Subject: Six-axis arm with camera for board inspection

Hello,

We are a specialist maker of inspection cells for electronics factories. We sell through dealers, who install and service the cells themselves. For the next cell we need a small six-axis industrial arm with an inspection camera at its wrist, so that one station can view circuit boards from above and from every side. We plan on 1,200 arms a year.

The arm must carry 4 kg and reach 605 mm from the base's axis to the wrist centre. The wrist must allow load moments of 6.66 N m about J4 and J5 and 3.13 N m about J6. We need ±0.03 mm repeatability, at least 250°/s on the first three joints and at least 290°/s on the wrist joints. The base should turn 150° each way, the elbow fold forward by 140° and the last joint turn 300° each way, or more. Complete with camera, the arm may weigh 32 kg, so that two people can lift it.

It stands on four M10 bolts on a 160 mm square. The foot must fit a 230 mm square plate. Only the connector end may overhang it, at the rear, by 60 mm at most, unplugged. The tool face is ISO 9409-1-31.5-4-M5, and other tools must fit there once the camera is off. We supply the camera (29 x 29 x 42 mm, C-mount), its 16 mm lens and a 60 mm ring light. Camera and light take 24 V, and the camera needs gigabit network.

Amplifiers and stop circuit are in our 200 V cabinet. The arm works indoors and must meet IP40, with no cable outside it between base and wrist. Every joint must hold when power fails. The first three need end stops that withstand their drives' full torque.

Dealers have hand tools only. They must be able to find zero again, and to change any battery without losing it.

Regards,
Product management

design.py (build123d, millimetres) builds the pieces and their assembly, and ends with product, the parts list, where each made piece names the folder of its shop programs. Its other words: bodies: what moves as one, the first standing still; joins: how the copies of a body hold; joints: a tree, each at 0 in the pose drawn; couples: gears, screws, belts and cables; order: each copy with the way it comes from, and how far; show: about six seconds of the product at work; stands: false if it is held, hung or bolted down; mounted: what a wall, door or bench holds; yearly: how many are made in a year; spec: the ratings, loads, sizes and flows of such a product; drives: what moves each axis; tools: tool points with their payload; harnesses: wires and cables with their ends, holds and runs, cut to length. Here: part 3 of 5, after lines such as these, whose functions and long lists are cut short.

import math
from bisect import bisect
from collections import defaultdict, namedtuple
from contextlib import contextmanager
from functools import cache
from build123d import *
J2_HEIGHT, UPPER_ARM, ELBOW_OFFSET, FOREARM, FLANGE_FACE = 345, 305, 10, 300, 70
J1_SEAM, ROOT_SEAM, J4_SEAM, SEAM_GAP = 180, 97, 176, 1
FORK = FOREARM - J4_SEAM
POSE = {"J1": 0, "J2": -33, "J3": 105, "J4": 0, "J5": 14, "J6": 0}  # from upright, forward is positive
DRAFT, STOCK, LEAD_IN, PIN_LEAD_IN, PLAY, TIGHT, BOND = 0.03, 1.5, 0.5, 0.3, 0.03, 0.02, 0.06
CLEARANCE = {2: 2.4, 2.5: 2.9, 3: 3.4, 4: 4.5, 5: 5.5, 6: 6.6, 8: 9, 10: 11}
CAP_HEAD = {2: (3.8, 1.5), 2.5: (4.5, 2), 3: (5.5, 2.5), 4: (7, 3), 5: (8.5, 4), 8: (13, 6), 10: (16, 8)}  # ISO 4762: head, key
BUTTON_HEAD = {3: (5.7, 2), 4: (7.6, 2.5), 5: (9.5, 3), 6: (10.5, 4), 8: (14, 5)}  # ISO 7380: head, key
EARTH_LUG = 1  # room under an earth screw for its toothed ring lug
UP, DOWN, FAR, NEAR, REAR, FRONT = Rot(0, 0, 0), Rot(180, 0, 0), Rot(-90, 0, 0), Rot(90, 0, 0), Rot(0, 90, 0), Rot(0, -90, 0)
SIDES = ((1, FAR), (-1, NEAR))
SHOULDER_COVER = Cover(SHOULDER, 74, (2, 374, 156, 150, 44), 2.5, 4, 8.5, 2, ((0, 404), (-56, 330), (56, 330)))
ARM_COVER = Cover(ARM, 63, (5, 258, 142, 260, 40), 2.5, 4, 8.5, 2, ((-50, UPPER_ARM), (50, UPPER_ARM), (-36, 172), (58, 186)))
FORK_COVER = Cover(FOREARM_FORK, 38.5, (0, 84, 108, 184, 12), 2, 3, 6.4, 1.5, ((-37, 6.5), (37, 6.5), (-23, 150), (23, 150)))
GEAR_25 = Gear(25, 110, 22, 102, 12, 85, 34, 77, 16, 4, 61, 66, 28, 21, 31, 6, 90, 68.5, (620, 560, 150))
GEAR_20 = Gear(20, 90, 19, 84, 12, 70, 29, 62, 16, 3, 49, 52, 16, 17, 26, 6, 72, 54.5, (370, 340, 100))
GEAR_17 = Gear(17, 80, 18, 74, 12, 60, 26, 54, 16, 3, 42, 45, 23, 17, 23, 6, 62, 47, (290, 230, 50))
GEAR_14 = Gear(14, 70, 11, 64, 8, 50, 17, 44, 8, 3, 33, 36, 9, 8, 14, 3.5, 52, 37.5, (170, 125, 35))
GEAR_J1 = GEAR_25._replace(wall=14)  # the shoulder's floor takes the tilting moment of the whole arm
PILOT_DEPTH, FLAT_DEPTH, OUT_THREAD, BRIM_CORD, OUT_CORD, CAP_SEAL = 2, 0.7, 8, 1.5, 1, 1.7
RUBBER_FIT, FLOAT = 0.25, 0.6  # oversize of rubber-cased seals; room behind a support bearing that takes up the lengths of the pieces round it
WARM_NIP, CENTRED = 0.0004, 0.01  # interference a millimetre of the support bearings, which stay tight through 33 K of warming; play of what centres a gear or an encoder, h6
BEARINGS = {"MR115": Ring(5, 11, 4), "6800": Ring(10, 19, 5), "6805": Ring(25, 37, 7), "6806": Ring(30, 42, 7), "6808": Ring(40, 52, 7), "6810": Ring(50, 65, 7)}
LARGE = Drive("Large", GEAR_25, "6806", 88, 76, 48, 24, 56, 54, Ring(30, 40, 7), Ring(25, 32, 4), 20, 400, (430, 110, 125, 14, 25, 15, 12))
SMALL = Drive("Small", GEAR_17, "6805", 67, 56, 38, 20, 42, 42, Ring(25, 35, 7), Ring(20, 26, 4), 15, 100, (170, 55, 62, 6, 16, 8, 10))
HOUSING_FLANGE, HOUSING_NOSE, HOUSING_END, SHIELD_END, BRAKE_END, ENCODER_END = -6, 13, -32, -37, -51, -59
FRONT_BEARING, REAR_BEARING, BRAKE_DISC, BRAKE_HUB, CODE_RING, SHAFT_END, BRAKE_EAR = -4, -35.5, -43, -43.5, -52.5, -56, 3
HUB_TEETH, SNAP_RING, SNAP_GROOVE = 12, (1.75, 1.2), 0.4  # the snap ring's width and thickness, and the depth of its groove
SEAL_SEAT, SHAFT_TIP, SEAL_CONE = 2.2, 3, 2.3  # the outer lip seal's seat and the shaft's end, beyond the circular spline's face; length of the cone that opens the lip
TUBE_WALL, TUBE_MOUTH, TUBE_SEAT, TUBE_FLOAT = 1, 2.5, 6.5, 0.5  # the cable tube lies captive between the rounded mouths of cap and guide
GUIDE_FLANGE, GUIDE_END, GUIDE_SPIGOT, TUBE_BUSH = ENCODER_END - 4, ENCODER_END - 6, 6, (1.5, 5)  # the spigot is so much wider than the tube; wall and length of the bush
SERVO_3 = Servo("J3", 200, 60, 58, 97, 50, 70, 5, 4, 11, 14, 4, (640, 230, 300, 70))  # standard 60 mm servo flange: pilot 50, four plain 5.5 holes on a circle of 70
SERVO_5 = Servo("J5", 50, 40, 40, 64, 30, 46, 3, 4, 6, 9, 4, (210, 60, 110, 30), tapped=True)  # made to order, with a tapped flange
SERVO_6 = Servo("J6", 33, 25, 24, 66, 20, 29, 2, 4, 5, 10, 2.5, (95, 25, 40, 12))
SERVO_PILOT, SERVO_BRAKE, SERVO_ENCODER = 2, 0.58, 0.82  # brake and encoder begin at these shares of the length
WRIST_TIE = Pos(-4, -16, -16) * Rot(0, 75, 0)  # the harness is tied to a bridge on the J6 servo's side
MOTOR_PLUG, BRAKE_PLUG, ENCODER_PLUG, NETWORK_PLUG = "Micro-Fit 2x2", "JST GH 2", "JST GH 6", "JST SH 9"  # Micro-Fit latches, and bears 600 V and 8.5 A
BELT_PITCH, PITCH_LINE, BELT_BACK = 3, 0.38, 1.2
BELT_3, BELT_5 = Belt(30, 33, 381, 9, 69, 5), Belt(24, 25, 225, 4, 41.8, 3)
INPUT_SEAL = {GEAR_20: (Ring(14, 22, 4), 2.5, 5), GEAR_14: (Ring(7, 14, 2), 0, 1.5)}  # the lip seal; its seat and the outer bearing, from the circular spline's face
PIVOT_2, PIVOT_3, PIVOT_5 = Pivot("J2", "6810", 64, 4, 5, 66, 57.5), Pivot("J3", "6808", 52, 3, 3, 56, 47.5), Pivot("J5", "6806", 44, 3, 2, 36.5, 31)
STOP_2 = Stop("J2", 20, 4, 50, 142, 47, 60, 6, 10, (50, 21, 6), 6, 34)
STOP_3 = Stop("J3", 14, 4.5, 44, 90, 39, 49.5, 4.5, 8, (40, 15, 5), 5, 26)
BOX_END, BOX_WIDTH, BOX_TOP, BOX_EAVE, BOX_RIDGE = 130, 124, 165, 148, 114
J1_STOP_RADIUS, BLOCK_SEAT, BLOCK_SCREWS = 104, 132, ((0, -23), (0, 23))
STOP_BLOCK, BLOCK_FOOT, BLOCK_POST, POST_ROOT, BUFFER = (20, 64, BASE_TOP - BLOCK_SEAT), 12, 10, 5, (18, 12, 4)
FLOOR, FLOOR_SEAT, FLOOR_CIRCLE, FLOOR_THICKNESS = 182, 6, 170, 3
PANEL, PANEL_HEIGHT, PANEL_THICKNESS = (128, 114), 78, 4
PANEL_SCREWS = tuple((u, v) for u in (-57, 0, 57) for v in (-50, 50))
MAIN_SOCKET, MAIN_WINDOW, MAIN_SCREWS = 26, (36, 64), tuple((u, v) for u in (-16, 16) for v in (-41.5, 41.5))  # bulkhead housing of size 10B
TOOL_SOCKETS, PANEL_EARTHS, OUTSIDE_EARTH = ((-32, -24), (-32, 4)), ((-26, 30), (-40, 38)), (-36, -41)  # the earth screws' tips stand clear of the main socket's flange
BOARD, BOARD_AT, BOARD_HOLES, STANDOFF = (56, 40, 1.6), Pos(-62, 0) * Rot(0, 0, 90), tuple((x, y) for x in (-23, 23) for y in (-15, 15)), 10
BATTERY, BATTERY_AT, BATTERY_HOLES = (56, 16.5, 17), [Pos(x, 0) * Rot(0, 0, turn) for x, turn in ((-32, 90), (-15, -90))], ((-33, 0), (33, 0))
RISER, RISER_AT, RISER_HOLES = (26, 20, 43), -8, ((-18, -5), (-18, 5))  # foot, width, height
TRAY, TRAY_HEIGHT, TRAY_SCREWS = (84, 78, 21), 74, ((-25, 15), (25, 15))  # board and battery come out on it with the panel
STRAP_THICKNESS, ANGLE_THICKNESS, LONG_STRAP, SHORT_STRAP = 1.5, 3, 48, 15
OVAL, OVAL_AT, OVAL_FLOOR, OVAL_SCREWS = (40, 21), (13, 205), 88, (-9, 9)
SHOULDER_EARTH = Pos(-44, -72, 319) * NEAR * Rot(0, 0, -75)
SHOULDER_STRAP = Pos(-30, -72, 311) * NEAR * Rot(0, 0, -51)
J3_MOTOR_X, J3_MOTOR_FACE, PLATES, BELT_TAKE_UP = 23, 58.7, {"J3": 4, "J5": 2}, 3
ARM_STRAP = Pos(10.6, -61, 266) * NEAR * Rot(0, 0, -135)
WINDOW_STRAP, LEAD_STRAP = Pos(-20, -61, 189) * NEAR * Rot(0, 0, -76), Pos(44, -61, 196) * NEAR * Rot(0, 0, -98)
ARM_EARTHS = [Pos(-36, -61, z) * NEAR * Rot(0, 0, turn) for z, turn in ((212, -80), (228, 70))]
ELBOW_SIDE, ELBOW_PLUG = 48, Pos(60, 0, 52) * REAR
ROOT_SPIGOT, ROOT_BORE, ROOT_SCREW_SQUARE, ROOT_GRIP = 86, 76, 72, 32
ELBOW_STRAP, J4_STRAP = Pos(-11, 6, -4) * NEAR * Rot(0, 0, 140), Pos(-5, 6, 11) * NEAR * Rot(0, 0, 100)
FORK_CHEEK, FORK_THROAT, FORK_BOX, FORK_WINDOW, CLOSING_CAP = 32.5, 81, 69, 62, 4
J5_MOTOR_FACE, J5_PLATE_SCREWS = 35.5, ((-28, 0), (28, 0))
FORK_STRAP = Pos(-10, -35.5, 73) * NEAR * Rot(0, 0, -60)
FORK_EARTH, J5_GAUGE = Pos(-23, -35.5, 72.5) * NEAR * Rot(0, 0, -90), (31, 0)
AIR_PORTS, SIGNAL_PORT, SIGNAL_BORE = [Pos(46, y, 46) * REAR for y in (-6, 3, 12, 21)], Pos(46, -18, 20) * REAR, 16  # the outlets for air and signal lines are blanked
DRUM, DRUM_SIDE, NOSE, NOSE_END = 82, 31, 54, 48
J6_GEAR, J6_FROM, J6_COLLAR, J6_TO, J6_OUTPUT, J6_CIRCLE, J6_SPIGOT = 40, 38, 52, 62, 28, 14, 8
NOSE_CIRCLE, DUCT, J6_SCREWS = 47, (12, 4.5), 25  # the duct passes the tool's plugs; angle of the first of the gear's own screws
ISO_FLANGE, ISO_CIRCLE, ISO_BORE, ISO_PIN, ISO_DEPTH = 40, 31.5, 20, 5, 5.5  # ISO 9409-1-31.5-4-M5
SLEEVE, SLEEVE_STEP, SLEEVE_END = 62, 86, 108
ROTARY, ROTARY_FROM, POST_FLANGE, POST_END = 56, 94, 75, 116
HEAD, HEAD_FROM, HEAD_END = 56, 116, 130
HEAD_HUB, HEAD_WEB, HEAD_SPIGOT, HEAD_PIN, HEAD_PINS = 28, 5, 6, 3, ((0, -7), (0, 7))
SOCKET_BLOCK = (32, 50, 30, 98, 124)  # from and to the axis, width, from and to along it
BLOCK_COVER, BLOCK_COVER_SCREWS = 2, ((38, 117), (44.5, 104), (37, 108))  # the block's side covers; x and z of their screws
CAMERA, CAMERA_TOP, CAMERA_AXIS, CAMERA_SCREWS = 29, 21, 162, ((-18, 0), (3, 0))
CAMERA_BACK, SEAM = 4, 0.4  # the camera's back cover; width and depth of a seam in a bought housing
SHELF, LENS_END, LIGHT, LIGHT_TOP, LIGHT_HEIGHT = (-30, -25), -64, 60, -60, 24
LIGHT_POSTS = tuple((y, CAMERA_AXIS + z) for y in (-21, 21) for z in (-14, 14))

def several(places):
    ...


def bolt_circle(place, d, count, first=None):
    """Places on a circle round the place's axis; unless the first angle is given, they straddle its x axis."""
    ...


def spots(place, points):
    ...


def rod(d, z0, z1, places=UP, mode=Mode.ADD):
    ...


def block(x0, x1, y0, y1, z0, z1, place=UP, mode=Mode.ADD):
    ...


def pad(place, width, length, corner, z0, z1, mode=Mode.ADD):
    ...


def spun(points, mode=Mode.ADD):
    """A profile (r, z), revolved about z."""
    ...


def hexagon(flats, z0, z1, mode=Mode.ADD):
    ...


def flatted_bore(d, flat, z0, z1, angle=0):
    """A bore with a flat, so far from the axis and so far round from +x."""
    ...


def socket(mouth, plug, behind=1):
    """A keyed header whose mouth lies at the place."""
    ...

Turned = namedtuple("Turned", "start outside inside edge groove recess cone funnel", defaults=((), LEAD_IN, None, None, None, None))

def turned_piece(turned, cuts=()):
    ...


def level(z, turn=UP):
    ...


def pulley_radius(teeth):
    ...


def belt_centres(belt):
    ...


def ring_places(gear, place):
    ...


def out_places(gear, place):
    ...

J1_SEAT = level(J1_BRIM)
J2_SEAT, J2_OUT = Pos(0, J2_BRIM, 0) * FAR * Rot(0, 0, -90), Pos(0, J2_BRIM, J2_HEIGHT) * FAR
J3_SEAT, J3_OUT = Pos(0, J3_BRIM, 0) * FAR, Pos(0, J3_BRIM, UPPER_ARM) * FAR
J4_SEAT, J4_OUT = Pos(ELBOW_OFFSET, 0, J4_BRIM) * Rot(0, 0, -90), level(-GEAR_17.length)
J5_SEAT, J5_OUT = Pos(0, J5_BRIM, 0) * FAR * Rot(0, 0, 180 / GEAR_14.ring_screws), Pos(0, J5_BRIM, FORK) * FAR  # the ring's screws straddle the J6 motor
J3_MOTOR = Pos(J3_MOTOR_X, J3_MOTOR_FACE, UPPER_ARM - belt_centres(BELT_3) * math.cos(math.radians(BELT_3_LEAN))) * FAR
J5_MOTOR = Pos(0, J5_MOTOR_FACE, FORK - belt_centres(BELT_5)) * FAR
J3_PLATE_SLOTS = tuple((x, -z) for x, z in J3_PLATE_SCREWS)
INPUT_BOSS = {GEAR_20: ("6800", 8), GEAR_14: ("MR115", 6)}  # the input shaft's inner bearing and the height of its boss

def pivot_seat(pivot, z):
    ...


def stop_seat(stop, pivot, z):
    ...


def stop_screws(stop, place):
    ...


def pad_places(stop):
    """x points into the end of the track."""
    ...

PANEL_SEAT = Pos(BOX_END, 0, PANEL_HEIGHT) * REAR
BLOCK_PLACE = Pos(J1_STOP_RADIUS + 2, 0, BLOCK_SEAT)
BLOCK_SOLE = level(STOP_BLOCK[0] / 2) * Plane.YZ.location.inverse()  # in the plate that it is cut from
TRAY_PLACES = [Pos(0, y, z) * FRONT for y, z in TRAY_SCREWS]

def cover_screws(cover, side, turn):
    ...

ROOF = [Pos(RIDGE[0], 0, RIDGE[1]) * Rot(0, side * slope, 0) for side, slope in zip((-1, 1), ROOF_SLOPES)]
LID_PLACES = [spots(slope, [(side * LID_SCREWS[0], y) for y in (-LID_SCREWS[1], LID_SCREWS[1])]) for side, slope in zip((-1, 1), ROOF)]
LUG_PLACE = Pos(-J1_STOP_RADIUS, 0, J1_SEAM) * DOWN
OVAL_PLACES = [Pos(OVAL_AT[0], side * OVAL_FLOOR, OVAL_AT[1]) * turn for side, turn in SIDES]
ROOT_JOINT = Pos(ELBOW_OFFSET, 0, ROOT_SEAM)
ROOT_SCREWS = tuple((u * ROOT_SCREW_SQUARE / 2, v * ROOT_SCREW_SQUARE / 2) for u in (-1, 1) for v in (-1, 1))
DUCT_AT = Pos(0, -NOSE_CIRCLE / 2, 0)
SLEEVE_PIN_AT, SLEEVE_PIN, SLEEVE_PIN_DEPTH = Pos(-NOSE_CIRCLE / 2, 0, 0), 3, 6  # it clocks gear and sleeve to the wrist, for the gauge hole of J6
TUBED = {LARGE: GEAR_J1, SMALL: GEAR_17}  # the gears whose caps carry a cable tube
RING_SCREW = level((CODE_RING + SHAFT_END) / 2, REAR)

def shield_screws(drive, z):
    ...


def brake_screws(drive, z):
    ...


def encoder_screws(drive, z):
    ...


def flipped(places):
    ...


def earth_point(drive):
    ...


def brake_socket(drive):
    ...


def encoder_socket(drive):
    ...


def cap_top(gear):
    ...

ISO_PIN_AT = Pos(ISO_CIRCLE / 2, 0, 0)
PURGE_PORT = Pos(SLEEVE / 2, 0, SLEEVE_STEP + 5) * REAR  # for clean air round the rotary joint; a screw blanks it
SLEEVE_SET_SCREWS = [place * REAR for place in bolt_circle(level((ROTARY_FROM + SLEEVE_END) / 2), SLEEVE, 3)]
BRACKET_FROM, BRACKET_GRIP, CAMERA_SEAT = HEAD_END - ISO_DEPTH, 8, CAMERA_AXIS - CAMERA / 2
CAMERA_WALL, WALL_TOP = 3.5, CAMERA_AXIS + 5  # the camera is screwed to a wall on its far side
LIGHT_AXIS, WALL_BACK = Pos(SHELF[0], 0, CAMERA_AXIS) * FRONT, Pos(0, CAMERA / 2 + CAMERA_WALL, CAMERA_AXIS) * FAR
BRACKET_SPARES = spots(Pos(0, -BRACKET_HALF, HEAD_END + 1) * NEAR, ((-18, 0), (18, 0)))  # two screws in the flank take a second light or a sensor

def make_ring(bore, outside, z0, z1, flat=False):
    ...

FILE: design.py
def make_brake(drive):
    """One spigot centres it in the bearing's seat and clamps the outer ring; the other centres the encoder."""
    bearing = BEARINGS[drive.bearing]
    with BuildPart() as brake:
        rod(drive.brake, BRAKE_END, SHIELD_END)
        rod(bearing.outside - PLAY, SHIELD_END, REAR_BEARING)
        rod(drive.encoder - 11 - PLAY, BRAKE_END - 1, BRAKE_END)
        for ear in brake_screws(drive, SHIELD_END):
            pad(ear * Pos(-2, 0, 0), 10.4, 7, 3, -BRAKE_EAR, 0)
        socket(brake_socket(drive), BRAKE_PLUG)
        rod(bearing.outside - 4, SHIELD_END, REAR_BEARING, mode=Mode.SUBTRACT)
        rod(bearing.bore + 4, BRAKE_HUB - 2, SHIELD_END, mode=Mode.SUBTRACT)
        rod(drive.gear.wave_bore + 3, BRAKE_END - 1, SHIELD_END, mode=Mode.SUBTRACT)
        rod(drive.brake - 5, BRAKE_DISC - 0.15, BRAKE_DISC + 4.15, mode=Mode.SUBTRACT)  # drawn released
        rod(CLEARANCE[3], -BRAKE_EAR, 0, brake_screws(drive, SHIELD_END), Mode.SUBTRACT)
        rod(3, 0, 5.5, encoder_screws(drive, BRAKE_END), Mode.SUBTRACT)
    return brake.part


def hub_spline(drive, z, play=0):
    tip = BEARINGS[drive.bearing].bore / 2 + 1.5 + play
    with BuildSketch(Plane.XY.offset(z)) as outline:
        Circle(tip)
        with PolarLocations(tip, HUB_TEETH):
            Rectangle(1.8, 3.5 - 2 * play, mode=Mode.SUBTRACT)
    return outline.sketch


def make_brake_hub(drive):
    """Lies between the locating bearing's inner ring and the snap ring."""
    bore = drive.gear.wave_bore
    with BuildPart() as hub:
        extrude(hub_spline(drive, BRAKE_HUB), REAR_BEARING - BRAKE_HUB)
        flatted_bore(bore, bore / 2 - FLAT_DEPTH + PLAY, BRAKE_HUB, REAR_BEARING)
        rod(bore, REAR_BEARING - 1, REAR_BEARING, mode=Mode.SUBTRACT)
    return hub.part


def make_brake_disc(drive):
    """Slides on the hub's spline, so that the armature clamps it on both faces."""
    with BuildPart() as disc:
        rod(drive.brake - 6, BRAKE_DISC, BRAKE_DISC + 4)
        extrude(hub_spline(drive, BRAKE_DISC, PLAY), 4, mode=Mode.SUBTRACT)
    return disc.part


def make_snap_ring(drive):
    bore, (width, thickness) = drive.gear.wave_bore - 2 * SNAP_GROOVE, SNAP_RING
    with BuildPart() as ring:
        add(make_ring(bore, bore + 2 * width, BRAKE_HUB - thickness, BRAKE_HUB))
        block(0, bore, -1.5, 1.5, BRAKE_END, SHIELD_END, mode=Mode.SUBTRACT)
    return ring.part


def make_input_ring(ring):
    with BuildPart() as snap:
        add(make_ring(ring.bore, ring.outside, 0, ring.width))
        block(0, ring.outside, -0.15 * ring.bore, 0.15 * ring.bore, 0, ring.width, mode=Mode.SUBTRACT)
    return snap.part


def make_tube_bush(drive):
    wall, length = TUBE_BUSH
    return turned_piece(Turned(0, ((drive.tube + 2 * wall + BOND, length),), ((drive.tube + 0.1, length),), PIN_LEAD_IN, funnel=(0, 1.6, 1)))


def make_encoder(drive):
    with BuildPart() as encoder:
        rod(drive.encoder, ENCODER_END, BRAKE_END)
        socket(encoder_socket(drive), ENCODER_PLUG)
        rod(drive.encoder - 11, ENCODER_END + 2.5, BRAKE_END, mode=Mode.SUBTRACT)
        rod(drive.tube + GUIDE_SPIGOT, ENCODER_END, BRAKE_END, mode=Mode.SUBTRACT)
        rod(CLEARANCE[3], 0, BRAKE_END - ENCODER_END, encoder_screws(drive, ENCODER_END), Mode.SUBTRACT)
    return encoder.part


def make_encoder_ring(drive):
    """The shaft's shoulder sets its reading gap."""
    with BuildPart() as ring:
        add(make_ring(drive.outer_seal.bore + CENTRED, drive.encoder - 12, SHAFT_END, CODE_RING))
        rod(2, 0, drive.encoder, RING_SCREW, Mode.SUBTRACT)
    return ring.part


def servo_sockets(servo):
    """Mouths of the sockets for the phases, the brake and the encoder, on the +x side."""
    brake, encoder = (SERVO_BRAKE + SERVO_ENCODER) / 2 * servo.length, (SERVO_ENCODER + 1) / 2 * servo.length
    return [Pos(servo.body / 2 + 0.5, 0, -z) * REAR * Rot(0, 0, 90) for z in (SERVO_BRAKE * servo.length - 4.5, brake + 2, encoder)]


def servo_body(servo, z0, z1):
    """A length of a servo's body; one as wide as its frame is square with cut corners, the others are round."""
    if servo.body == servo.frame:
        pad(UP, servo.body, servo.body, servo.body / 5, z0, z1)
    else:
        rod(servo.body, z0, z1)


def make_servo_stator(servo):
    end = -SERVO_BRAKE * servo.length
    with BuildPart() as stator:
        servo_body(servo, end, -servo.flange)
        pad(UP, servo.frame, servo.frame, servo.screw + 0.5, -servo.flange, 0)
        rod(servo.pilot, 0, SERVO_PILOT)
        socket(servo_sockets(servo)[0], MOTOR_PLUG)
        if servo is SERVO_6:
            block(-1.5, 1.5, -1, 7, -5, 5, WRIST_TIE * Pos(5.2, 0))
            block(-1.5, 1.5, 1, 4.5, -3, 3, WRIST_TIE * Pos(5.2, 0), Mode.SUBTRACT)
        rod(servo.body / 2 + 1, end + 9, -7, mode=Mode.SUBTRACT)
        rod(servo.shaft + 0.1, end, SERVO_PILOT, mode=Mode.SUBTRACT)
        rod(servo.screw if servo.tapped else CLEARANCE[servo.screw], -servo.flange - 1, 0, bolt_circle(UP, servo.circle, servo.screws), Mode.SUBTRACT)
    return stator.part


def make_servo_rotor(servo):
    end, flat = -SERVO_BRAKE * servo.length, servo.shaft / 2 - FLAT_DEPTH
    with BuildPart() as rotor:
        rod(servo.shaft, -SERVO_ENCODER * servo.length - 3, servo.shaft_length)
        rod(servo.body / 2, end + 9.2, -7.2)
        rod(0.7 * servo.body, end - 2.5, end - 0.5)
        rod(servo.body / 2, -SERVO_ENCODER * servo.length - 3, -SERVO_ENCODER * servo.length - 2)
        block(flat, servo.shaft, -servo.shaft, servo.shaft, SERVO_PILOT + 0.5, servo.shaft_length, mode=Mode.SUBTRACT)
    return rotor.part


def make_servo_brake(servo):
    z0, z1 = -SERVO_ENCODER * servo.length, -SERVO_BRAKE * servo.length
    with BuildPart() as brake:
        servo_body(servo, z0, z1)
        socket(servo_sockets(servo)[1], BRAKE_PLUG)
        rod(0.7 * servo.body + 1, z1 - 3, z1, mode=Mode.SUBTRACT)
        rod(servo.shaft + 1, z0, z1, mode=Mode.SUBTRACT)
    return brake.part


def make_servo_encoder(servo):
    z1 = -SERVO_ENCODER * servo.length
    with BuildPart() as encoder:
        rod(servo.body, -servo.length, z1)
        chamfer(encoder.edges().sort_by(Axis.Z)[0], servo.body / 16)
        socket(servo_sockets(servo)[2], ENCODER_PLUG)
        rod(servo.body / 2 + 1, z1 - 3.5, z1, mode=Mode.SUBTRACT)
    return encoder.part


def pulley_width(belt):
    return belt.width + (2 if belt.width > 6 else 1.6)


def make_pulley(teeth, belt, bore, flanged=False):
    """About the middle of its belt; a set screw toward +x bears on the shaft's flat."""
    r, half = pulley_radius(teeth), pulley_width(belt) / 2
    with BuildPart() as pulley:
        with BuildSketch():
            Circle(r)
            with PolarLocations(r - 0.25, teeth):
                Circle(0.95, mode=Mode.SUBTRACT)
        extrude(amount=half, both=True)
        if flanged:
            rod(2 * r + 3.5, half - 0.5, half, [UP, DOWN])
        rod(bore, -half, half, mode=Mode.SUBTRACT)
        rod(belt.set_screw, 0, r + 1, REAR, Mode.SUBTRACT)
    return pulley.part


def make_belt(belt):
    """Its back, round the motor's pulley at the origin and the gear's pulley on +x."""
    with BuildPart() as band:
        for back, mode in ((BELT_BACK, Mode.ADD), (0.02, Mode.SUBTRACT)):
            a, b, centres = pulley_radius(belt.motor_teeth) + back, pulley_radius(belt.gear_teeth) + back, belt_centres(belt)
            u = (a - b) / centres
            v = math.sqrt(1 - u * u)
            with BuildSketch():
                with BuildLine():
                    first = ThreePointArc((a * u, a * v), (-a, 0), (a * u, -a * v))
                    second = ThreePointArc((centres + b * u, -b * v), (centres + b, 0), (centres + b * u, b * v))
                    Line(first @ 1, second @ 0)
                    Line(second @ 1, first @ 0)
                make_face()
            extrude(amount=belt.width / 2, both=True, mode=mode)
    return band.part


J6_CUP, J6_WAVE = 25, (J6_FROM + 5.5, J6_FROM + 10.5)


def make_j6_gear_housing():
    r, inner, vee = (J6_GEAR - PLAY) / 2, J6_OUTPUT / 2 + 0.1, J6_TO - 6
    with BuildPart() as housing:
        spun([(SERVO_6.pilot / 2 + PLAY, J6_FROM), (r - 0.5, J6_FROM), (r, J6_FROM + 0.5), (r, NOSE_END), (NOSE / 2, NOSE_END), (NOSE / 2, J6_COLLAR), (r, J6_COLLAR), (r, J6_TO - 1), (inner, J6_TO - 1),
              (inner, vee + 2), (inner + 2, vee), (inner, vee - 2), (inner, J6_FROM + 5), (SERVO_6.pilot / 2 + PLAY, J6_FROM + 5)])
        rod(CLEARANCE[3], NOSE_END, J6_COLLAR, bolt_circle(UP, NOSE_CIRCLE, 4), Mode.SUBTRACT)
        rod(CLEARANCE[2.5], NOSE_END, J6_COLLAR, bolt_circle(UP, NOSE_CIRCLE, 4, J6_SCREWS), Mode.SUBTRACT)
        rod(SLEEVE_PIN + 0.1, NOSE_END, J6_COLLAR, SLEEVE_PIN_AT, Mode.SUBTRACT)
        pad(DUCT_AT, *DUCT, DUCT[1] / 2, NOSE_END, J6_COLLAR, Mode.SUBTRACT)
        rod(SERVO_6.screw, J6_FROM, J6_FROM + 4.6, bolt_circle(UP, SERVO_6.circle, SERVO_6.screws), Mode.SUBTRACT)
    return housing.part


def make_j6_gear_output():
    r, cup, vee, spigot = J6_OUTPUT / 2, J6_CUP / 2, J6_TO - 6, (J6_SPIGOT - PLAY) / 2
    with BuildPart() as output:
        spun([(0, vee - 3), (cup, vee - 3), (cup, J6_WAVE[0]), (r, J6_WAVE[0]), (r, vee - 2), (r + 2, vee), (r, vee + 2), (r, J6_TO), (spigot, J6_TO), (spigot, J6_TO + 2), (0, J6_TO + 2)])
        rod(2.5, J6_TO - 6.5, J6_TO, bolt_circle(UP, J6_CIRCLE, 6), Mode.SUBTRACT)
    return output.part


SOCKET_FACE = Pos(44, 0, 115) * Rot(0, 60, 0)
LAN_OUT, POWER_OUT = spots(SOCKET_FACE, ((0, 7), (0, -7)))
LIGHT_OUT = Pos(-SLEEVE / 2 - 1, -8, HEAD_FROM - 3.8) * FRONT
Round = namedtuple("Round", "thread pitch depth nut length")  # screw-locked plugs to IEC 61076-2, and how far they stand out
M8_PLUG, M5_PLUG = Round(8, 1, 5, 10, 18), Round(5, 0.5, 3.5, 6.5, 14)
CAMERA_LAN, CAMERA_POWER = Pos(CAMERA_TOP, 6, CAMERA_AXIS - 4) * REAR, Pos(CAMERA_TOP, -7.5, CAMERA_AXIS + 3) * REAR
BLOCK_COVER_PLACES = [Pos(x, side * SOCKET_BLOCK[2] / 2, z) * turn for side, turn in SIDES for x, z in BLOCK_COVER_SCREWS]
CAMERA_SIDE_SCREW, LIGHT_RIM_SCREW = Pos(-10, -CAMERA / 2, CAMERA_AXIS - 7) * NEAR, Pos(LIGHT / 2, 0, 4) * REAR
CAMERA_HOLES = [*spots(WALL_BACK * level(-CAMERA_WALL), CAMERA_SCREWS), CAMERA_SIDE_SCREW]
LIGHT_IN = Pos(LIGHT_TOP - 5, 0, CAMERA_AXIS - LIGHT / 2) * DOWN
LAN_PLUG, POWER_PLUG = 14, 19  # how far they stand out


ROTARY_SOCKETS = {NETWORK_PLUG: Pos(4, 18.8, ROTARY_FROM - 2.1) * REAR * Rot(0, 0, 90), "JST SH 4": Pos(-4, 20.5, ROTARY_FROM - 2.1) * FRONT * Rot(0, 0, 90)}


def seam(place, width, length, corner):
    """The groove round a housing where its cover meets it."""
    pad(place, width + 1, length + 1, corner, -SEAM / 2, SEAM / 2, Mode.SUBTRACT)
    pad(place, width - 2 * SEAM, length - 2 * SEAM, corner - SEAM, -SEAM / 2, SEAM / 2)


def make_rotary_stator():
    with BuildPart() as stator:
        spun([(14.1, ROTARY_FROM), (ROTARY / 2 - 0.4, ROTARY_FROM), (ROTARY / 2, ROTARY_FROM + 0.4), (ROTARY / 2, SLEEVE_END), (14.1, SLEEVE_END),
              (14.1, SLEEVE_END - 3), (17, SLEEVE_END - 3), (17, ROTARY_FROM + 3), (14.1, ROTARY_FROM + 3)])
        for plug, mouth in ROTARY_SOCKETS.items():
            socket(mouth, plug)
    return stator.part


def make_rotary_rotor():
    """Hub, disc and the block with the sockets for the tool's cables."""
    x0, x1, width, z0, z1 = SOCKET_BLOCK
    middle = Pos((x0 + x1) / 2, 0, (z0 + z1) / 2) * NEAR
    with BuildPart() as rotor:
        pad(middle, x1 - x0, z1 - z0, 5, -width / 2, width / 2)
        for side in (-1, 1):
            seam(middle * level(side * (width / 2 - BLOCK_COVER)), x1 - x0, z1 - z0, 5)
        rod(28, ROTARY_FROM, SLEEVE_END + 1)
        rod(33, ROTARY_FROM + 3.2, SLEEVE_END - 3.2)
        rod(SLEEVE, SLEEVE_END + 0.6, HEAD_FROM - 0.3)
        block(20, x0 + 1, -width / 2, width / 2, SLEEVE_END + 0.6, HEAD_FROM - 0.3)
        block(-15, 15, -width, width, 0, 15, SOCKET_FACE, Mode.SUBTRACT)
        rod(M5_PLUG.nut, -5, 0, LIGHT_OUT)
        for plug, mouths in ((M8_PLUG, [LAN_OUT, POWER_OUT]), (M5_PLUG, LIGHT_OUT)):
            rod(plug.thread, -plug.depth - 0.5, 0, mouths, Mode.SUBTRACT)
        rod(3, -4.2, 0, BLOCK_COVER_PLACES, Mode.SUBTRACT)
        flatted_bore(ISO_BORE, ISO_BORE / 2 - FLAT_DEPTH + PLAY, ROTARY_FROM, HEAD_FROM, 180)
        rod(HEAD_HUB + 1, POST_END - HEAD_WEB - 0.3, HEAD_FROM, mode=Mode.SUBTRACT)
    return rotor.part


def make_camera():
    face = Pos(CAMERA_TOP, 0, CAMERA_AXIS) * FRONT
    with BuildPart() as camera:
        pad(face, CAMERA, CAMERA, 2, 0, 42)
        seam(face * level(CAMERA_BACK), CAMERA, CAMERA, 2)
        rod(28, 42, 50, face)
        rod(25.4, 45, 50, face, Mode.SUBTRACT)  # C-mount, 1"-32
        rod(3, -5.5, 0, CAMERA_HOLES, Mode.SUBTRACT)
        block(-6, 6, -4, 4, -10, 0, CAMERA_LAN, Mode.SUBTRACT)  # RJ45 jack, with the ledge for the latch
        block(-3.2, 3.2, 4, 4.8, -5, -2, CAMERA_LAN, Mode.SUBTRACT)
        rod(7, -6, 0, CAMERA_POWER, Mode.SUBTRACT)
    return camera.part


def make_lens():
    """z = 0 is the C-mount's shoulder."""
    length = CAMERA_TOP - 50 - LENS_END
    return turned_piece(Turned(-4, ((25.4, 0), (27, 6), (CAMERA, 14), (27, 18), (CAMERA, 27), (28, length)), ((0, length - 3), (22, length))))


def light_holes():
    return [(z - CAMERA_AXIS, y) for y, z in LIGHT_POSTS]


def make_ring_light():
    with BuildPart() as light:
        spun([(16, 0), (LIGHT / 2 - 1, 0), (LIGHT / 2, 1), (LIGHT / 2, LIGHT_HEIGHT), (LIGHT / 2 - 2, LIGHT_HEIGHT), (LIGHT / 2 - 2, LIGHT_HEIGHT - 4), (16, LIGHT_HEIGHT - 11)])
        rod(3, 0, 7, spots(UP, light_holes()), Mode.SUBTRACT)
        rod(3, -4.5, 0, LIGHT_RIM_SCREW, Mode.SUBTRACT)
    return light.part


def make_light_post():
    length = SHELF[0] - LIGHT_TOP
    with BuildPart() as post:
        hexagon(8, 0, length)
        rod(3.2, 0, length, mode=Mode.SUBTRACT)
    return post.part


def make_lan_plug():
    with BuildPart() as plug:
        block(-5.85, 5.85, -3.9, 2.4, -9.8, 0)
        with BuildSketch(Plane.YZ):  # the latch
            Polygon((2.4, -9.8), (3.9, -9), (3.9, -4.5), (4.5, -2.1), (3.9, -2.1), (3.9, -0.5), (3.2, -0.5), (3.2, -8.4), (2.4, -8.4), align=None)
        extrude(amount=3, both=True)
        pad(UP, 14, 11, 2, 0, LAN_PLUG)
        chamfer(plug.edges().group_by(Axis.Z)[-1], 1.5)
    return plug.part


def make_power_plug():
    return turned_piece(Turned(-5.5, ((7 + TIGHT / 2, 0), (11, 13), (9, POWER_PLUG))))


def make_flange_plug(plug):
    return turned_piece(Turned(-plug.depth, ((plug.thread, 0), (plug.nut, plug.length / 2), (plug.nut - 1.5, plug.length)), edge=PIN_LEAD_IN))


MAIN_HEADERS = {"phases": (Pos(-11, 0, -8) * Rot(0, 0, 90) * DOWN, "Micro-Fit 2x9"), "brakes": (Pos(4, 14, -8) * Rot(0, 0, 90) * DOWN, "Micro-Fit 2x6"),
                "bus": (Pos(4, -18, -8) * Rot(0, 0, 90) * DOWN, "JST PH 5")}
MAIN_EARTH = Pos(-11, 25, -8) * DOWN  # screw terminal of the leading earth contact
TOOL_HEADER = level(-14, DOWN)


def make_main_socket():
    """The bulkhead housing for the controller's cable, with the pegs for its locking lever; z = 0 lies on the panel."""
    with BuildPart() as housing:
        pad(UP, 43, 93, 4, 0, 4)
        pad(UP, 43, 73, 5, 4, 29)
        rod(7, -41, 41, level(20, FAR))
        pad(UP, 36, 66, 3, 10, 29, Mode.SUBTRACT)
        pad(UP, 34, 51, 2, 10, 24)
        rod(2, 16, 24, spots(UP, [(4.8 * (u - 2.5), 5.4 * v) for u in range(6) for v in range(-3, 4)]), Mode.SUBTRACT)
        pad(UP, MAIN_WINDOW[0] - 1, MAIN_WINDOW[1] - 1, 3, -4, 0)
        for mouth, plug in MAIN_HEADERS.values():
            socket(mouth, plug)
        rod(7, -4, 0, MAIN_EARTH)
        rod(2.5, -7, 0, MAIN_EARTH, Mode.SUBTRACT)
        rod(CLEARANCE[4], 0, 4, spots(UP, MAIN_SCREWS), Mode.SUBTRACT)
    return housing.part


def make_tool_socket(plug):
    """An M12 panel socket; z = 0 lies on the panel."""
    with BuildPart() as body:
        hexagon(19, 0, 4)
        rod(16, -10, 0)
        rod(14, 4, 15)
        rod(12, 7, 15, mode=Mode.SUBTRACT)
        rod(8, 7, 14)
        socket(TOOL_HEADER, plug, 2)
    return body.part


def make_socket_nut():
    with BuildPart() as nut:
        hexagon(19, 0, 3)
        rod(16, 0, 3, mode=Mode.SUBTRACT)
    return nut.part


BATTERY_SOCKET = Pos(-14, 0, BATTERY[2] + 1)


def make_battery():
    with BuildPart() as pack:
        pad(UP, *BATTERY[:2], 3, 0, BATTERY[2])
        pad(UP, BATTERY[0] + 20, 12, 3, 0, 3)
        socket(BATTERY_SOCKET, "JST PH 2")
        rod(CLEARANCE[3], 0, 3, spots(UP, BATTERY_HOLES), Mode.SUBTRACT)
    return pack.part


def make_blanking_plug():
    return turned_piece(Turned(-4, ((SIGNAL_BORE + RUBBER_FIT, 0), (SIGNAL_BORE + 5, 3.5)), edge=0.8))


def make_closing_cap():
    return turned_piece(Turned(-CLOSING_CAP, ((FORK_WINDOW + RUBBER_FIT, 0),), ((FORK_WINDOW - 4, -1.5), (0, 0))))


def make_screw(standard, m, length):
    """The origin lies on the face that bears on the work, or on top of a countersunk or set screw."""
    r, tip = m / 2, 0.12 * m
    if standard == "ISO4762":
        (head, key), top = CAP_HEAD[m], m
        crown = [(r, 0), (head / 2, 0), (head / 2, 0.9 * m), (0.45 * head, m)]
    elif standard == "ISO7380":
        (head, key), top = BUTTON_HEAD[m], 0.55 * m
        crown = [(r, 0), (head / 2, 0), (head / 2, 0.15 * top), (0.455 * head, 0.4 * top), (0.22 * head, top)]
    elif standard == "ISO10642":
        key, top, crown = BUTTON_HEAD[m][1], 0, [(r, -0.62 * m), (1.12 * m, 0)]
    else:
        key, top, crown = m / 2, 0, [(r, 0)]
    with BuildPart() as screw:
        spun([(0, -length), (r - tip, -length), (r, tip - length), *crown, (0, top)])
        hexagon(key, top - 0.45 * m, top, Mode.SUBTRACT)
    return screw.part


BASE = Location()
SHOULDER_LINK = Rot(0, 0, POSE["J1"])
ARM_LINK = SHOULDER_LINK * level(J2_HEIGHT) * Rot(0, -POSE["J2"], 0)
ELBOW_LINK = ARM_LINK * level(UPPER_ARM) * Rot(0, -POSE["J3"], 0)
FORK_LINK = ELBOW_LINK * Pos(ELBOW_OFFSET, 0, J4_SEAM) * Rot(0, 0, POSE["J4"])
WRIST_LINK = FORK_LINK * level(FORK) * Rot(0, -POSE["J5"], 0)
TOOL_LINK = WRIST_LINK * Rot(0, 0, POSE["J6"])


def point(place):
    return [round(v, 4) for v in place.position]


def way(place):
    return [round(v, 7) for v in place.z_axis.direction]


# ================================================================ order of assembly
PLACES, BODIES, JOINS, ORDER, NAMED = defaultdict(list), defaultdict(list, base=[]), [], [[]], {}


def new(piece, place, body):
    """A further copy of a piece, on a body."""
    PLACES[piece].append(place)
    BODIES[body].append(f"{piece}-{len(PLACES[piece])}")
    return BODIES[body][-1]


def step(copies, side=None, travel=60):
    """The copies come in together from where the side's z points."""
    ORDER[-1].append({"put": copies, **({"from": way(side), "travel": travel} if side else {})})
    return copies


def put(piece, place, body, side=None, travel=60, **joins):
    copy, = step([new(piece, place, body)], side, travel)
    JOINS.extend([copy, other, how] for how, other in joins.items())
    return copy


def screws(piece, places, body, travel=50):
    places = several(places)
    return step([new(piece, place, body) for place in places], places[0], travel)


@contextmanager
def bench(name, side, travel):
    """What is built inside is a sub-assembly, which then goes in as one."""
    ORDER.append([])
    yield
    steps = ORDER.pop()
    ORDER[-1].append({"group": name, "steps": steps})
    step([f"@{name}"], side, travel)


def bearing_rings(name, place, fixed, turning, side):
    return step([new(f"Bearing {name} outer ring", place, fixed), new(f"Bearing {name} inner ring", place, turning)], side)


def fit_bearing(name, place, housing, fixed, turning, side):
    """Presses a ball bearing into its housing, and gives its inner ring."""
    outer, inner = bearing_rings(name, place, fixed, turning, side)
    JOINS.append([outer, housing, "press"])
    return inner


def fit_floating_bearing(name, place, shaft, fixed, turning):
    """Presses a ball bearing onto its shaft; its outer ring slides in its seat, against a wave washer."""
    outer, inner = bearing_rings(name, place, fixed, turning, place * DOWN)
    JOINS.append([inner, shaft, "press"])


def fit_gear(joint, gear, seat, out, ring_body, out_body):
    put(f"O-ring {gear.brim_seal}x{BRIM_CORD}", seat * level(0.4 * BRIM_CORD), ring_body, seat)
    step([new(f"{joint} flexspline", seat, ring_body), new(f"{joint} circular spline", out, out_body)], seat)
    put(f"O-ring {gear.out_seal}x{OUT_CORD}", out * level(gear.length - 0.4 * OUT_CORD), out_body, out)


def build_drive(joint, drive, seat, out, fixed, driven):
    size, rotor, back = drive.name, f"{joint} rotor", seat * DOWN
    housing = put(f"{size} motor housing", seat, fixed)
    stator = put(f"{size} stator", seat, fixed, back, glue=housing)
    put(f"Wave washer {drive.bearing}", seat * level(FRONT_BEARING + BEARINGS[drive.bearing].width, DOWN), fixed, back)
    with bench(rotor, back, 110):
        shaft = put(f"{joint if joint == 'J2' else size} rotor shaft", seat, rotor)
        magnets = put(f"{size} magnet ring", seat, rotor, back, glue=shaft)
        fit_floating_bearing(drive.bearing, seat * level(FRONT_BEARING + BEARINGS[drive.bearing].width, DOWN), shaft, fixed, rotor)
    with bench(f"{joint} end shield", back, 60):
        shield = put(f"{size} end shield", seat, fixed)
        JOINS.append([fit_bearing(drive.bearing, seat * level(REAR_BEARING), shield, fixed, rotor, back), shaft, "press"])
    screws("Cap screw M3x10", flipped(seat * place for place in shield_screws(drive, SHIELD_END)), fixed)
    put(f"{size} brake hub", seat, rotor, back)
    put(f"{size} snap ring", seat, rotor, back, snap=shaft)
    brake, _ = step([new(f"{size} brake", seat, fixed), new(f"{size} brake disc", seat, rotor)], back)
    screws("Cap screw M3x8", flipped(seat * place for place in brake_screws(drive, SHIELD_END - BRAKE_EAR)), fixed)
    earth, = screws("Button screw M3x6", seat * earth_point(drive) * level(EARTH_LUG), fixed)
    put(f"{size} encoder ring", seat, rotor, back)
    screws("Set screw M2x4", seat * RING_SCREW * level(drive.outer_seal.bore / 2 + 4), rotor, 14)
    encoder = put(f"{size} encoder", seat, fixed, back)
    if joint == "J2":
        screws("Button screw M3x12", flipped(seat * place for place in encoder_screws(drive, ENCODER_END)), fixed)
    else:
        with bench(f"{joint} tube guide", back, 40):
            guide = put(f"{size} tube guide", seat, fixed)
            put(f"{size} tube bush", seat * level(GUIDE_END + TUBE_MOUTH + TUBE_BUSH[1], DOWN), fixed, seat, press=guide)
        screws("Button screw M3x16", flipped(seat * place for place in encoder_screws(drive, GUIDE_FLANGE)), fixed)
    put(f"{size} inner lip seal", seat * level(HOUSING_NOSE - drive.inner_seal.width), fixed, seat, press=housing)
    fit_gear(joint, drive.gear, seat, out, fixed, driven)
    put(f"{joint} wave generator", seat, rotor, seat, glue=shaft)  # the flat drives, retaining compound holds it endwise
    NAMED[joint] = {"stator": stator, "rotor": magnets, "brake": brake, "encoder": encoder, "earth": earth, "seat": seat}


def fit_cap(piece, gear, out, body):
    cap = put(piece, out, body)
    ring = new(f"O-ring {gear.pilot - 2 * OUT_CORD}x{OUT_CORD}", out * level(gear.length + CAP_SEAL), body)
    ORDER[-1].append({"put": [ring], "in_place": "opened"})  # it is stretched over the spigot into its groove
    return cap


def close_drive(joint, drive, gear, piece, out, body, travel=150):
    size, length = drive.name, 25 if gear is GEAR_J1 else 16
    tubes = [put(f"{size} cable tube", out, body, out, travel)] if gear in TUBED.values() else []  # it stands in its bush while the bond in the cap cures
    with bench(f"{joint} cap", out, travel):
        cap = fit_cap(piece, gear, out, body)
        if tubes:
            put(f"{size} outer lip seal", out * level(gear.length + SEAL_SEAT, DOWN), body, out * DOWN, press=cap)
    JOINS.extend([tube, cap, "glue"] for tube in tubes)
    screws(f"Cap screw M{gear.screw}x{length}", out_places(gear, out * level(cap_top(gear))), body, 90)


def build_belted_gear(joint, gear, seat, out, driven, fixed, screw):
    name, height = INPUT_BOSS[gear]
    put(f"Wave washer {name}", seat * level(height - BEARINGS[name].width), driven, seat)
    fit_gear(joint, gear, seat, out, driven, fixed)
    screws(screw, ring_places(gear, seat * level(gear.ring_height)), driven)


def close_belted_gear(joint, gear, out, driven, body, screw):
    (name, height), (_, seal, outer), turning = INPUT_BOSS[gear], INPUT_SEAL[gear], f"{joint} input"
    with bench(f"{joint} input", out, 70):
        shaft = put(f"{joint} input shaft", out, turning)
        fit_floating_bearing(name, out * level(height - BEARINGS[name].width), shaft, driven, turning)
        put(f"{joint} wave generator", out, turning, out, glue=shaft)
        with bench(f"{joint} cap", out, 50):
            cap = fit_cap(f"{joint} output cap", gear, out, body)
            JOINS.append([fit_bearing(name, out * level(gear.length + outer), cap, body, turning, out * DOWN), shaft, "press"])
            put(f"{joint} bore ring", out * level(gear.length + outer, DOWN), body, out * DOWN, snap=cap)
            put(f"{joint} lip seal", out * level(gear.length + seal, DOWN), body, out * DOWN, press=cap)
        put(f"{joint} shaft ring", out * level(gear.length + outer + BEARINGS[name].width), turning, out, snap=shaft)
    screws(screw, out_places(gear, out * level(cap_top(gear))), body)


def fit_pivot(pivot, seat, body, inner, screw):
    with bench(f"{pivot.joint} pivot", seat, 50):
        hollow = put(f"{pivot.joint} hollow pivot", seat, body, press=inner)
        put(f"{pivot.joint} cable bush", seat, body, seat, snap=hollow)
    screws(screw, bolt_circle(seat * level(pivot.flange), pivot.circle, 4), body)


def fit_pads(stop, link, casting, body):
    for place in pad_places(stop):
        put(f"{stop.joint} stop pad", link * place, body, link * NEAR, 20, glue=casting)


def fit_stop_pin(stop, seat, body):
    put(f"{stop.joint} stop pin", seat, body, seat)
    screws(f"Button screw M{stop.screw}x16", stop_screws(stop, seat * level(stop.flange[2])), body)


def fit_servo(servo, place, body, side=None):
    joint = servo.joint
    copies = step([new(f"{joint} servo {part}", place, f"{joint} rotor" if part == "rotor" else body) for part in ("stator", "rotor", "brake", "encoder")], side)
    NAMED[joint] = dict(zip(("stator", "rotor", "brake", "encoder"), copies), seat=place)


def fit_pulley(piece, belt, place, shaft, body):
    put(piece, place, body, place)
    screws(f"Set screw M{belt.set_screw}x6", place * Pos(shaft / 2 - FLAT_DEPTH + 6, 0, 0) * REAR, body, 14)


def fit_belt_drive(servo, belt, gear, link, motor, out, turn, slots, body, motor_screw, plate_screw):
    joint, plate = servo.joint, link * motor * level(PLATES[servo.joint])
    driver, driven = (link * place * level(belt.y - place.position.Y) for place in (motor, out))
    with bench(f"{joint} motor", driver, 130):
        fit_servo(servo, link * motor * Rot(0, 0, turn), body)
        put(f"{joint} motor plate", link * motor, body, driver)
        if servo.tapped:
            screws(motor_screw, bolt_circle(plate, servo.circle, servo.screws), body)
        else:  # along the motor's body, through its flange into the plate
            screws(motor_screw, bolt_circle(link * motor * level(-servo.flange, DOWN), servo.circle, servo.screws), body, servo.length + 10)
        fit_pulley(f"{joint} motor pulley", belt, driver * Rot(0, 0, turn), servo.shaft, f"{joint} rotor")
    fit_pulley(f"{joint} gear pulley", belt, driven, BEARINGS[INPUT_BOSS[gear][0]].bore, f"{joint} input")
    toward = (driver.inverse() * driven).position
    ORDER[-1].append({"put": [new(f"{joint} belt", driver * Rot(0, 0, math.degrees(math.atan2(toward.Y, toward.X))), body)], "in_place": "wound"})  # it is laid over the pulleys while the motor plate is slid back
    screws(plate_screw, spots(plate, slots), body)


def fit_strap(name, piece, place, body, opening=None):
    NAMED[name] = put(piece, place, body, place, 6)
    if opening:
        ORDER[-1][-1] = {"put": [NAMED[name]], "path": [[8 * v for v in way(place)], [ELBOW_OFFSET * v for v in way(opening * REAR)], [140 * v for v in way(opening)]]}
    long = piece.startswith("Long")
    screws("Button screw M3x8" if long else "Button screw M3x6", place * level(ANGLE_THICKNESS if long else STRAP_THICKNESS), body, 90 if opening else 12)


def fit_covers(pieces, cover, link, body, screw):
    for piece, (side, turn) in zip(pieces, SIDES):
        put(piece, link * Rot(0, 0, 180 * (side < 0 and cover is FORK_COVER)), body, link * turn)
        screws(screw, [link * place * level(cover.floor) for place in cover_screws(cover, side, turn)], body)


# Base and J1
put("Base", BASE, "base")
with bench("J1 stop", UP, 60):
    stop_block = put("J1 stop block", BLOCK_PLACE * BLOCK_SOLE.inverse(), "base")
    for _, flank in SIDES:
        put("J1 buffer", BLOCK_PLACE * level(STOP_BLOCK[2] - BUFFER[1] / 2, flank) * level(BLOCK_POST / 2), "base", flank, 30, glue=stop_block)
screws("Cap screw M8x25", spots(BLOCK_PLACE * level(BLOCK_FOOT), BLOCK_SCREWS), "base")
with bench("J1 drive", UP, 120):
    build_drive("J1", LARGE, J1_SEAT, SHOULDER_LINK * J1_SEAT, "base", "shoulder")
screws("Cap screw M4x35", ring_places(GEAR_25, J1_SEAT * level(GEAR_25.ring_height)), "base")

# Shoulder
with bench("shoulder", UP, 60):
    put("Shoulder", SHOULDER_LINK, "shoulder")
    screws("Cap screw M10x16", SHOULDER_LINK * LUG_PLACE, "shoulder")
close_drive("J1", LARGE, GEAR_J1, "J1 output cap", SHOULDER_LINK * J1_SEAT, "shoulder", travel=350)
NAMED["shoulder earth"], = screws("Button screw M4x8", SHOULDER_LINK * SHOULDER_EARTH * level(EARTH_LUG), "shoulder")
fit_strap("shoulder strap", "Long cable strap", SHOULDER_LINK * SHOULDER_STRAP, "shoulder")

# The base harness is plugged to J1 from below, drawn up through it and led out of the near cheek; then floor and lid
FLOOR_PLACE, FLOOR_TOP = level(FLOOR_SEAT - FLOOR_THICKNESS), level(FLOOR_SEAT)
with bench("floor", DOWN, 80):
    put("Floor plate", FLOOR_PLACE, "base")
    put("Cable riser", FLOOR_TOP * Pos(RISER_AT, 0), "base", UP)
    screws("Button screw M3x6", spots(FLOOR_TOP * Pos(RISER_AT, 0, ANGLE_THICKNESS), RISER_HOLES), "base")
screws("Button screw M4x10", bolt_circle(FLOOR_PLACE * DOWN, FLOOR_CIRCLE, 4), "base")

put("Shoulder lid", SHOULDER_LINK * ROOF[0], "shoulder", UP, 220)
for pair in LID_PLACES:
    screws("Button screw M3x6", [SHOULDER_LINK * place * level(STRAP_THICKNESS) for place in pair], "shoulder", 220)

# Upper arm and J2
with bench("upper arm", UP, 200):
    fit_pads(STOP_2, ARM_LINK, put("Upper arm", ARM_LINK, "upper arm"), "upper arm")
    with bench("J2 drive", ARM_LINK * FAR, 120):
        build_drive("J2", LARGE, ARM_LINK * J2_SEAT, SHOULDER_LINK * J2_OUT, "upper arm", "shoulder")
    screws("Cap screw M4x35", ring_places(GEAR_25, ARM_LINK * J2_SEAT * level(GEAR_25.ring_height)), "upper arm")
    support = fit_bearing(PIVOT_2.bearing, ARM_LINK * Pos(0, -PIVOT_2.face, 0) * FAR, "Upper arm-1", "upper arm", "shoulder", ARM_LINK * NEAR)
close_drive("J2", LARGE, GEAR_25, "Large output cap", SHOULDER_LINK * J2_OUT, "shoulder")
fit_pivot(PIVOT_2, SHOULDER_LINK * pivot_seat(PIVOT_2, J2_HEIGHT), "shoulder", support, "Cap screw M4x10")
fit_stop_pin(STOP_2, SHOULDER_LINK * stop_seat(STOP_2, PIVOT_2, J2_HEIGHT), "shoulder")

# Elbow housing and J3
with bench("elbow", ARM_LINK, 160):
    fit_pads(STOP_3, ELBOW_LINK, put("Elbow housing", ELBOW_LINK, "elbow"), "elbow")
    screws("Button screw M8x8", ELBOW_LINK * ELBOW_PLUG, "elbow")
    build_belted_gear("J3", GEAR_20, ELBOW_LINK * J3_SEAT, ARM_LINK * J3_OUT, "elbow", "upper arm", "Cap screw M3x25")
    support = fit_bearing(PIVOT_3.bearing, ELBOW_LINK * Pos(0, -PIVOT_3.face, 0) * FAR, "Elbow housing-1", "elbow", "upper arm", ELBOW_LINK * NEAR)
close_belted_gear("J3", GEAR_20, ARM_LINK * J3_OUT, "elbow", "upper arm", "Cap screw M3x16")
fit_pivot(PIVOT_3, ARM_LINK * pivot_seat(PIVOT_3, UPPER_ARM), "upper arm", support, "Cap screw M3x8")
fit_stop_pin(STOP_3, ARM_LINK * stop_seat(STOP_3, PIVOT_3, UPPER_ARM), "upper arm")
fit_belt_drive(SERVO_3, BELT_3, GEAR_20, ARM_LINK, J3_MOTOR, J3_OUT, 90, J3_PLATE_SLOTS, "upper arm", "Button screw with thread lock M5x8", "Button screw M4x10")
fit_strap("window strap", "Long cable strap", ARM_LINK * WINDOW_STRAP, "upper arm")
fit_strap("lead strap", "Long cable strap", ARM_LINK * LEAD_STRAP, "upper arm")
fit_strap("arm strap", "Short cable strap", ARM_LINK * ARM_STRAP, "upper arm")
NAMED["arm earths"] = screws("Button screw M4x6", [ARM_LINK * place * level(EARTH_LUG) for place in ARM_EARTHS], "upper arm")

# The forearm harness goes into the open elbow with its two straps tied on, and they are screwed down through the hollow pivot
fit_strap("elbow strap", "Short cable strap", ELBOW_LINK * ELBOW_STRAP, "elbow", ELBOW_LINK)
fit_strap("J4 strap", "Long cable strap", ELBOW_LINK * J4_STRAP, "elbow", ELBOW_LINK)

# Forearm and J4, which is plugged in while the root is held off the elbow
with bench("forearm root", ELBOW_LINK, 60):
    put("Forearm root", ELBOW_LINK, "elbow")
    with bench("J4 drive", ELBOW_LINK, 110):
        build_drive("J4", SMALL, ELBOW_LINK * J4_SEAT, FORK_LINK * J4_OUT, "elbow", "forearm")
    screws("Cap screw M3x30", ring_places(GEAR_17, ELBOW_LINK * J4_SEAT * level(GEAR_17.ring_height)), "elbow")
screws("Cap screw M4x40", spots(ELBOW_LINK * ROOT_JOINT * level(ROOT_GRIP), ROOT_SCREWS), "elbow", 100)
put("Forearm fork", FORK_LINK, "forearm", FORK_LINK)
close_drive("J4", SMALL, GEAR_17, "Small output cap", FORK_LINK * J4_OUT, "forearm", travel=270)
put("Closing cap", FORK_LINK * level(FORK_BOX + CLOSING_CAP), "forearm", FORK_LINK, 110, press="Forearm fork-1")
screws("Set screw M5x5", [FORK_LINK * place for place in AIR_PORTS], "forearm")
put("Blanking plug", FORK_LINK * SIGNAL_PORT, "forearm", FORK_LINK * REAR, press="Forearm fork-1")

# Wrist and J5
with bench("wrist", FORK_LINK, 110):
    put("Wrist body", WRIST_LINK, "wrist")
    put("Sleeve pin", WRIST_LINK * level(NOSE_END - SLEEVE_PIN_DEPTH) * SLEEVE_PIN_AT, "wrist", WRIST_LINK, press="Wrist body-1")
    build_belted_gear("J5", GEAR_14, WRIST_LINK * J5_SEAT, FORK_LINK * J5_OUT, "wrist", "forearm", "Cap screw M3x16")
    support = fit_bearing(PIVOT_5.bearing, WRIST_LINK * Pos(0, -PIVOT_5.face, 0) * FAR, "Wrist body-1", "wrist", "forearm", WRIST_LINK * NEAR)
close_belted_gear("J5", GEAR_14, FORK_LINK * J5_OUT, "wrist", "forearm", "Countersunk screw M3x12")
fit_pivot(PIVOT_5, FORK_LINK * pivot_seat(PIVOT_5, FORK), "forearm", support, "Button screw M3x6")
fit_belt_drive(SERVO_5, BELT_5, GEAR_14, FORK_LINK, J5_MOTOR, J5_OUT, 0, J5_PLATE_SCREWS, "forearm", "Button screw M3x6", "Button screw M3x8")
NAMED["fork earth"], = screws("Button screw M3x6", FORK_LINK * FORK_EARTH * level(EARTH_LUG), "forearm")
fit_strap("fork strap", "Short cable strap", FORK_LINK * FORK_STRAP, "forearm")

# The forearm harness is led on into the wrist; then J6 and the tool flange
with bench("J6 drive", WRIST_LINK, 100):
    with bench("J6 gear", None, 0):
        step([new("J6 gear housing", WRIST_LINK, "wrist"), new("J6 flexspline", TOOL_LINK, "tool"), new("J6 wave generator", WRIST_LINK, "J6 rotor")])
    fit_servo(SERVO_6, WRIST_LINK * level(J6_FROM), "wrist", WRIST_LINK * DOWN)
    JOINS.append(["J6 wave generator-1", NAMED["J6"]["rotor"], "glue"])
    screws("Cap screw M2x6", bolt_circle(WRIST_LINK * level(J6_FROM - SERVO_6.flange, DOWN), SERVO_6.circle, SERVO_6.screws), "wrist", 70)
screws("Cap screw M2.5x10", bolt_circle(WRIST_LINK * level(J6_COLLAR), NOSE_CIRCLE, 4, J6_SCREWS), "wrist")
put("Tool flange", TOOL_LINK, "tool", TOOL_LINK)
screws("Cap screw M2.5x8", bolt_circle(TOOL_LINK * level(FLANGE_FACE - ISO_DEPTH), J6_CIRCLE, 6), "tool")
with bench("tool post", TOOL_LINK, 60):
    post = put("Tool post", TOOL_LINK, "tool")
    put("Tool pin", TOOL_LINK * level(FLANGE_FACE - 5) * ISO_PIN_AT, "tool", TOOL_LINK * DOWN, press=post)
    for hole in spots(TOOL_LINK * level(POST_END - 5.5), HEAD_PINS):
        put("Head pin", hole, "tool", TOOL_LINK, press=post)
screws("Cap screw M5x12", bolt_circle(TOOL_LINK * level(POST_FLANGE), ISO_CIRCLE, 4), "tool", 70)
put("Flange sleeve", WRIST_LINK, "wrist", WRIST_LINK, 80)
screws("Cap screw M3x45", bolt_circle(WRIST_LINK * level(SLEEVE_STEP + 2), NOSE_CIRCLE, 4), "wrist", 80)

# Wired flange, panel and covers
step([new("Rotary joint stator", WRIST_LINK, "wrist"), new("Rotary joint rotor", TOOL_LINK, "tool")], TOOL_LINK)
for grub in SLEEVE_SET_SCREWS:
    screws("Set screw M3x3", WRIST_LINK * grub, "wrist", 20)
screws("Button screw M3x4", WRIST_LINK * PURGE_PORT, "wrist")
for places in (BLOCK_COVER_PLACES[:3], BLOCK_COVER_PLACES[3:]):
    screws("Button screw M3x4", [TOOL_LINK * place for place in places], "tool")
PANEL_FACE = PANEL_SEAT * level(PANEL_THICKNESS)
TRAY_PLACE = Pos(BOX_END - ANGLE_THICKNESS, 0, TRAY_HEIGHT)
BATTERY_PLACES = [TRAY_PLACE * at * level(ANGLE_THICKNESS) for at in BATTERY_AT]
with bench("panel", REAR, 110):
    put("Connector panel", PANEL_SEAT, "base")
    put("Main socket", PANEL_FACE * Pos(MAIN_SOCKET, 0), "base", REAR)
    screws("Cap screw M4x8", spots(PANEL_FACE * Pos(MAIN_SOCKET, 0, 4), MAIN_SCREWS), "base")
    step([new(piece, place, "base") for piece, place in zip(("Network socket", "Tool power socket"), spots(PANEL_FACE, TOOL_SOCKETS))], REAR)
    screws("Socket nut", flipped(spots(PANEL_SEAT, TOOL_SOCKETS)), "base")
    NAMED["panel earths"] = screws("Cap screw M4x5", flipped(spots(PANEL_SEAT * level(-EARTH_LUG), PANEL_EARTHS)), "base")
    screws("Bracket screw M5x6", PANEL_FACE * Pos(*OUTSIDE_EARTH), "base")
    with bench("tray", FRONT, 40):
        tray = put("Battery tray", TRAY_PLACE, "base")
        standoffs = step([new("Standoff", place, "base") for place in spots(TRAY_PLACE * BOARD_AT, BOARD_HOLES)], DOWN)
        JOINS.extend([standoff, tray, "press"] for standoff in standoffs)  # they clinch themselves into the sheet
    screws("Button screw M3x6", [TRAY_PLACE * place for place in TRAY_PLACES], "base")
    put("Battery board", TRAY_PLACE * BOARD_AT * level(STANDOFF), "base", UP)
    screws("Button screw M3x6", spots(TRAY_PLACE * BOARD_AT * level(STANDOFF + BOARD[2]), BOARD_HOLES), "base")
    for holder in BATTERY_PLACES:
        put("Battery pack", holder, "base", FAR, 90)
        screws("Button screw M3x6", spots(holder * level(3), BATTERY_HOLES), "base")
screws("Button screw M4x10", spots(PANEL_FACE, PANEL_SCREWS), "base")
for oval in OVAL_PLACES:
    put("Oval lid", SHOULDER_LINK * oval, "shoulder", SHOULDER_LINK * oval)
    screws("Button screw M4x8", spots(SHOULDER_LINK * oval * level(STRAP_THICKNESS), [(u, 0) for u in OVAL_SCREWS]), "shoulder")
fit_covers(("Far shoulder cover", "Near shoulder cover"), SHOULDER_COVER, SHOULDER_LINK, "shoulder", "Cap screw M4x8")
fit_covers(("Far arm cover", "Near arm cover"), ARM_COVER, ARM_LINK, "upper arm", "Cap screw M4x8")
fit_covers(("Forearm cover", "Forearm cover"), FORK_COVER, FORK_LINK, "forearm", "Button screw M3x6")

# Camera
put("Tool head", TOOL_LINK, "tool", TOOL_LINK)
screws("Button screw M8x16", TOOL_LINK * level(POST_END + HEAD_WEB), "tool")
with bench("camera", TOOL_LINK, 60):
    light_place = TOOL_LINK * Pos(LIGHT_TOP, 0, CAMERA_AXIS) * FRONT
    put("Ring light", light_place, "tool")
    screws("Button screw M3x4", light_place * LIGHT_RIM_SCREW, "tool")
    step([new("Light post", TOOL_LINK * Pos(SHELF[0], y, z) * FRONT, "tool") for y, z in LIGHT_POSTS], TOOL_LINK * REAR)
    bracket = put("Camera bracket", TOOL_LINK, "tool", TOOL_LINK * REAR)
    screws("Bracket screw M3x40", [TOOL_LINK * Pos(SHELF[1], y, z) * REAR for y, z in LIGHT_POSTS], "tool", 90)
    put("Tool pin", TOOL_LINK * level(HEAD_END - 5) * ISO_PIN_AT, "tool", TOOL_LINK * DOWN, press=bracket)
screws("Cap screw M5x16", bolt_circle(TOOL_LINK * level(HEAD_END + BRACKET_GRIP), ISO_CIRCLE, 4), "tool", 70)
put("Camera", TOOL_LINK, "tool", TOOL_LINK * REAR)
screws("Cap screw M3x8", spots(TOOL_LINK * WALL_BACK, CAMERA_SCREWS), "tool")
screws("Button screw M3x4", [TOOL_LINK * place for place in (*BRACKET_SPARES, CAMERA_SIDE_SCREW)], "tool")
screws("Lens", TOOL_LINK * Pos(CAMERA_TOP - 50, 0, CAMERA_AXIS) * FRONT, "tool", 70)
put("Network plug", TOOL_LINK * CAMERA_LAN, "tool", TOOL_LINK * REAR, snap="Camera-1")
put("Camera power plug", TOOL_LINK * CAMERA_POWER, "tool", TOOL_LINK * REAR, press="Camera-1")  # its push-pull sleeve latches in the socket
FLANGE_PLUGS = {"Flange network plug": (M8_PLUG, LAN_OUT, 8), "Flange power plug": (M8_PLUG, POWER_OUT, 3), "Light plug": (M5_PLUG, LIGHT_OUT, 3)}  # size, socket and pins
for plug_name, (_, outlet, _) in FLANGE_PLUGS.items():
    screws(plug_name, TOOL_LINK * outlet, "tool", 20)
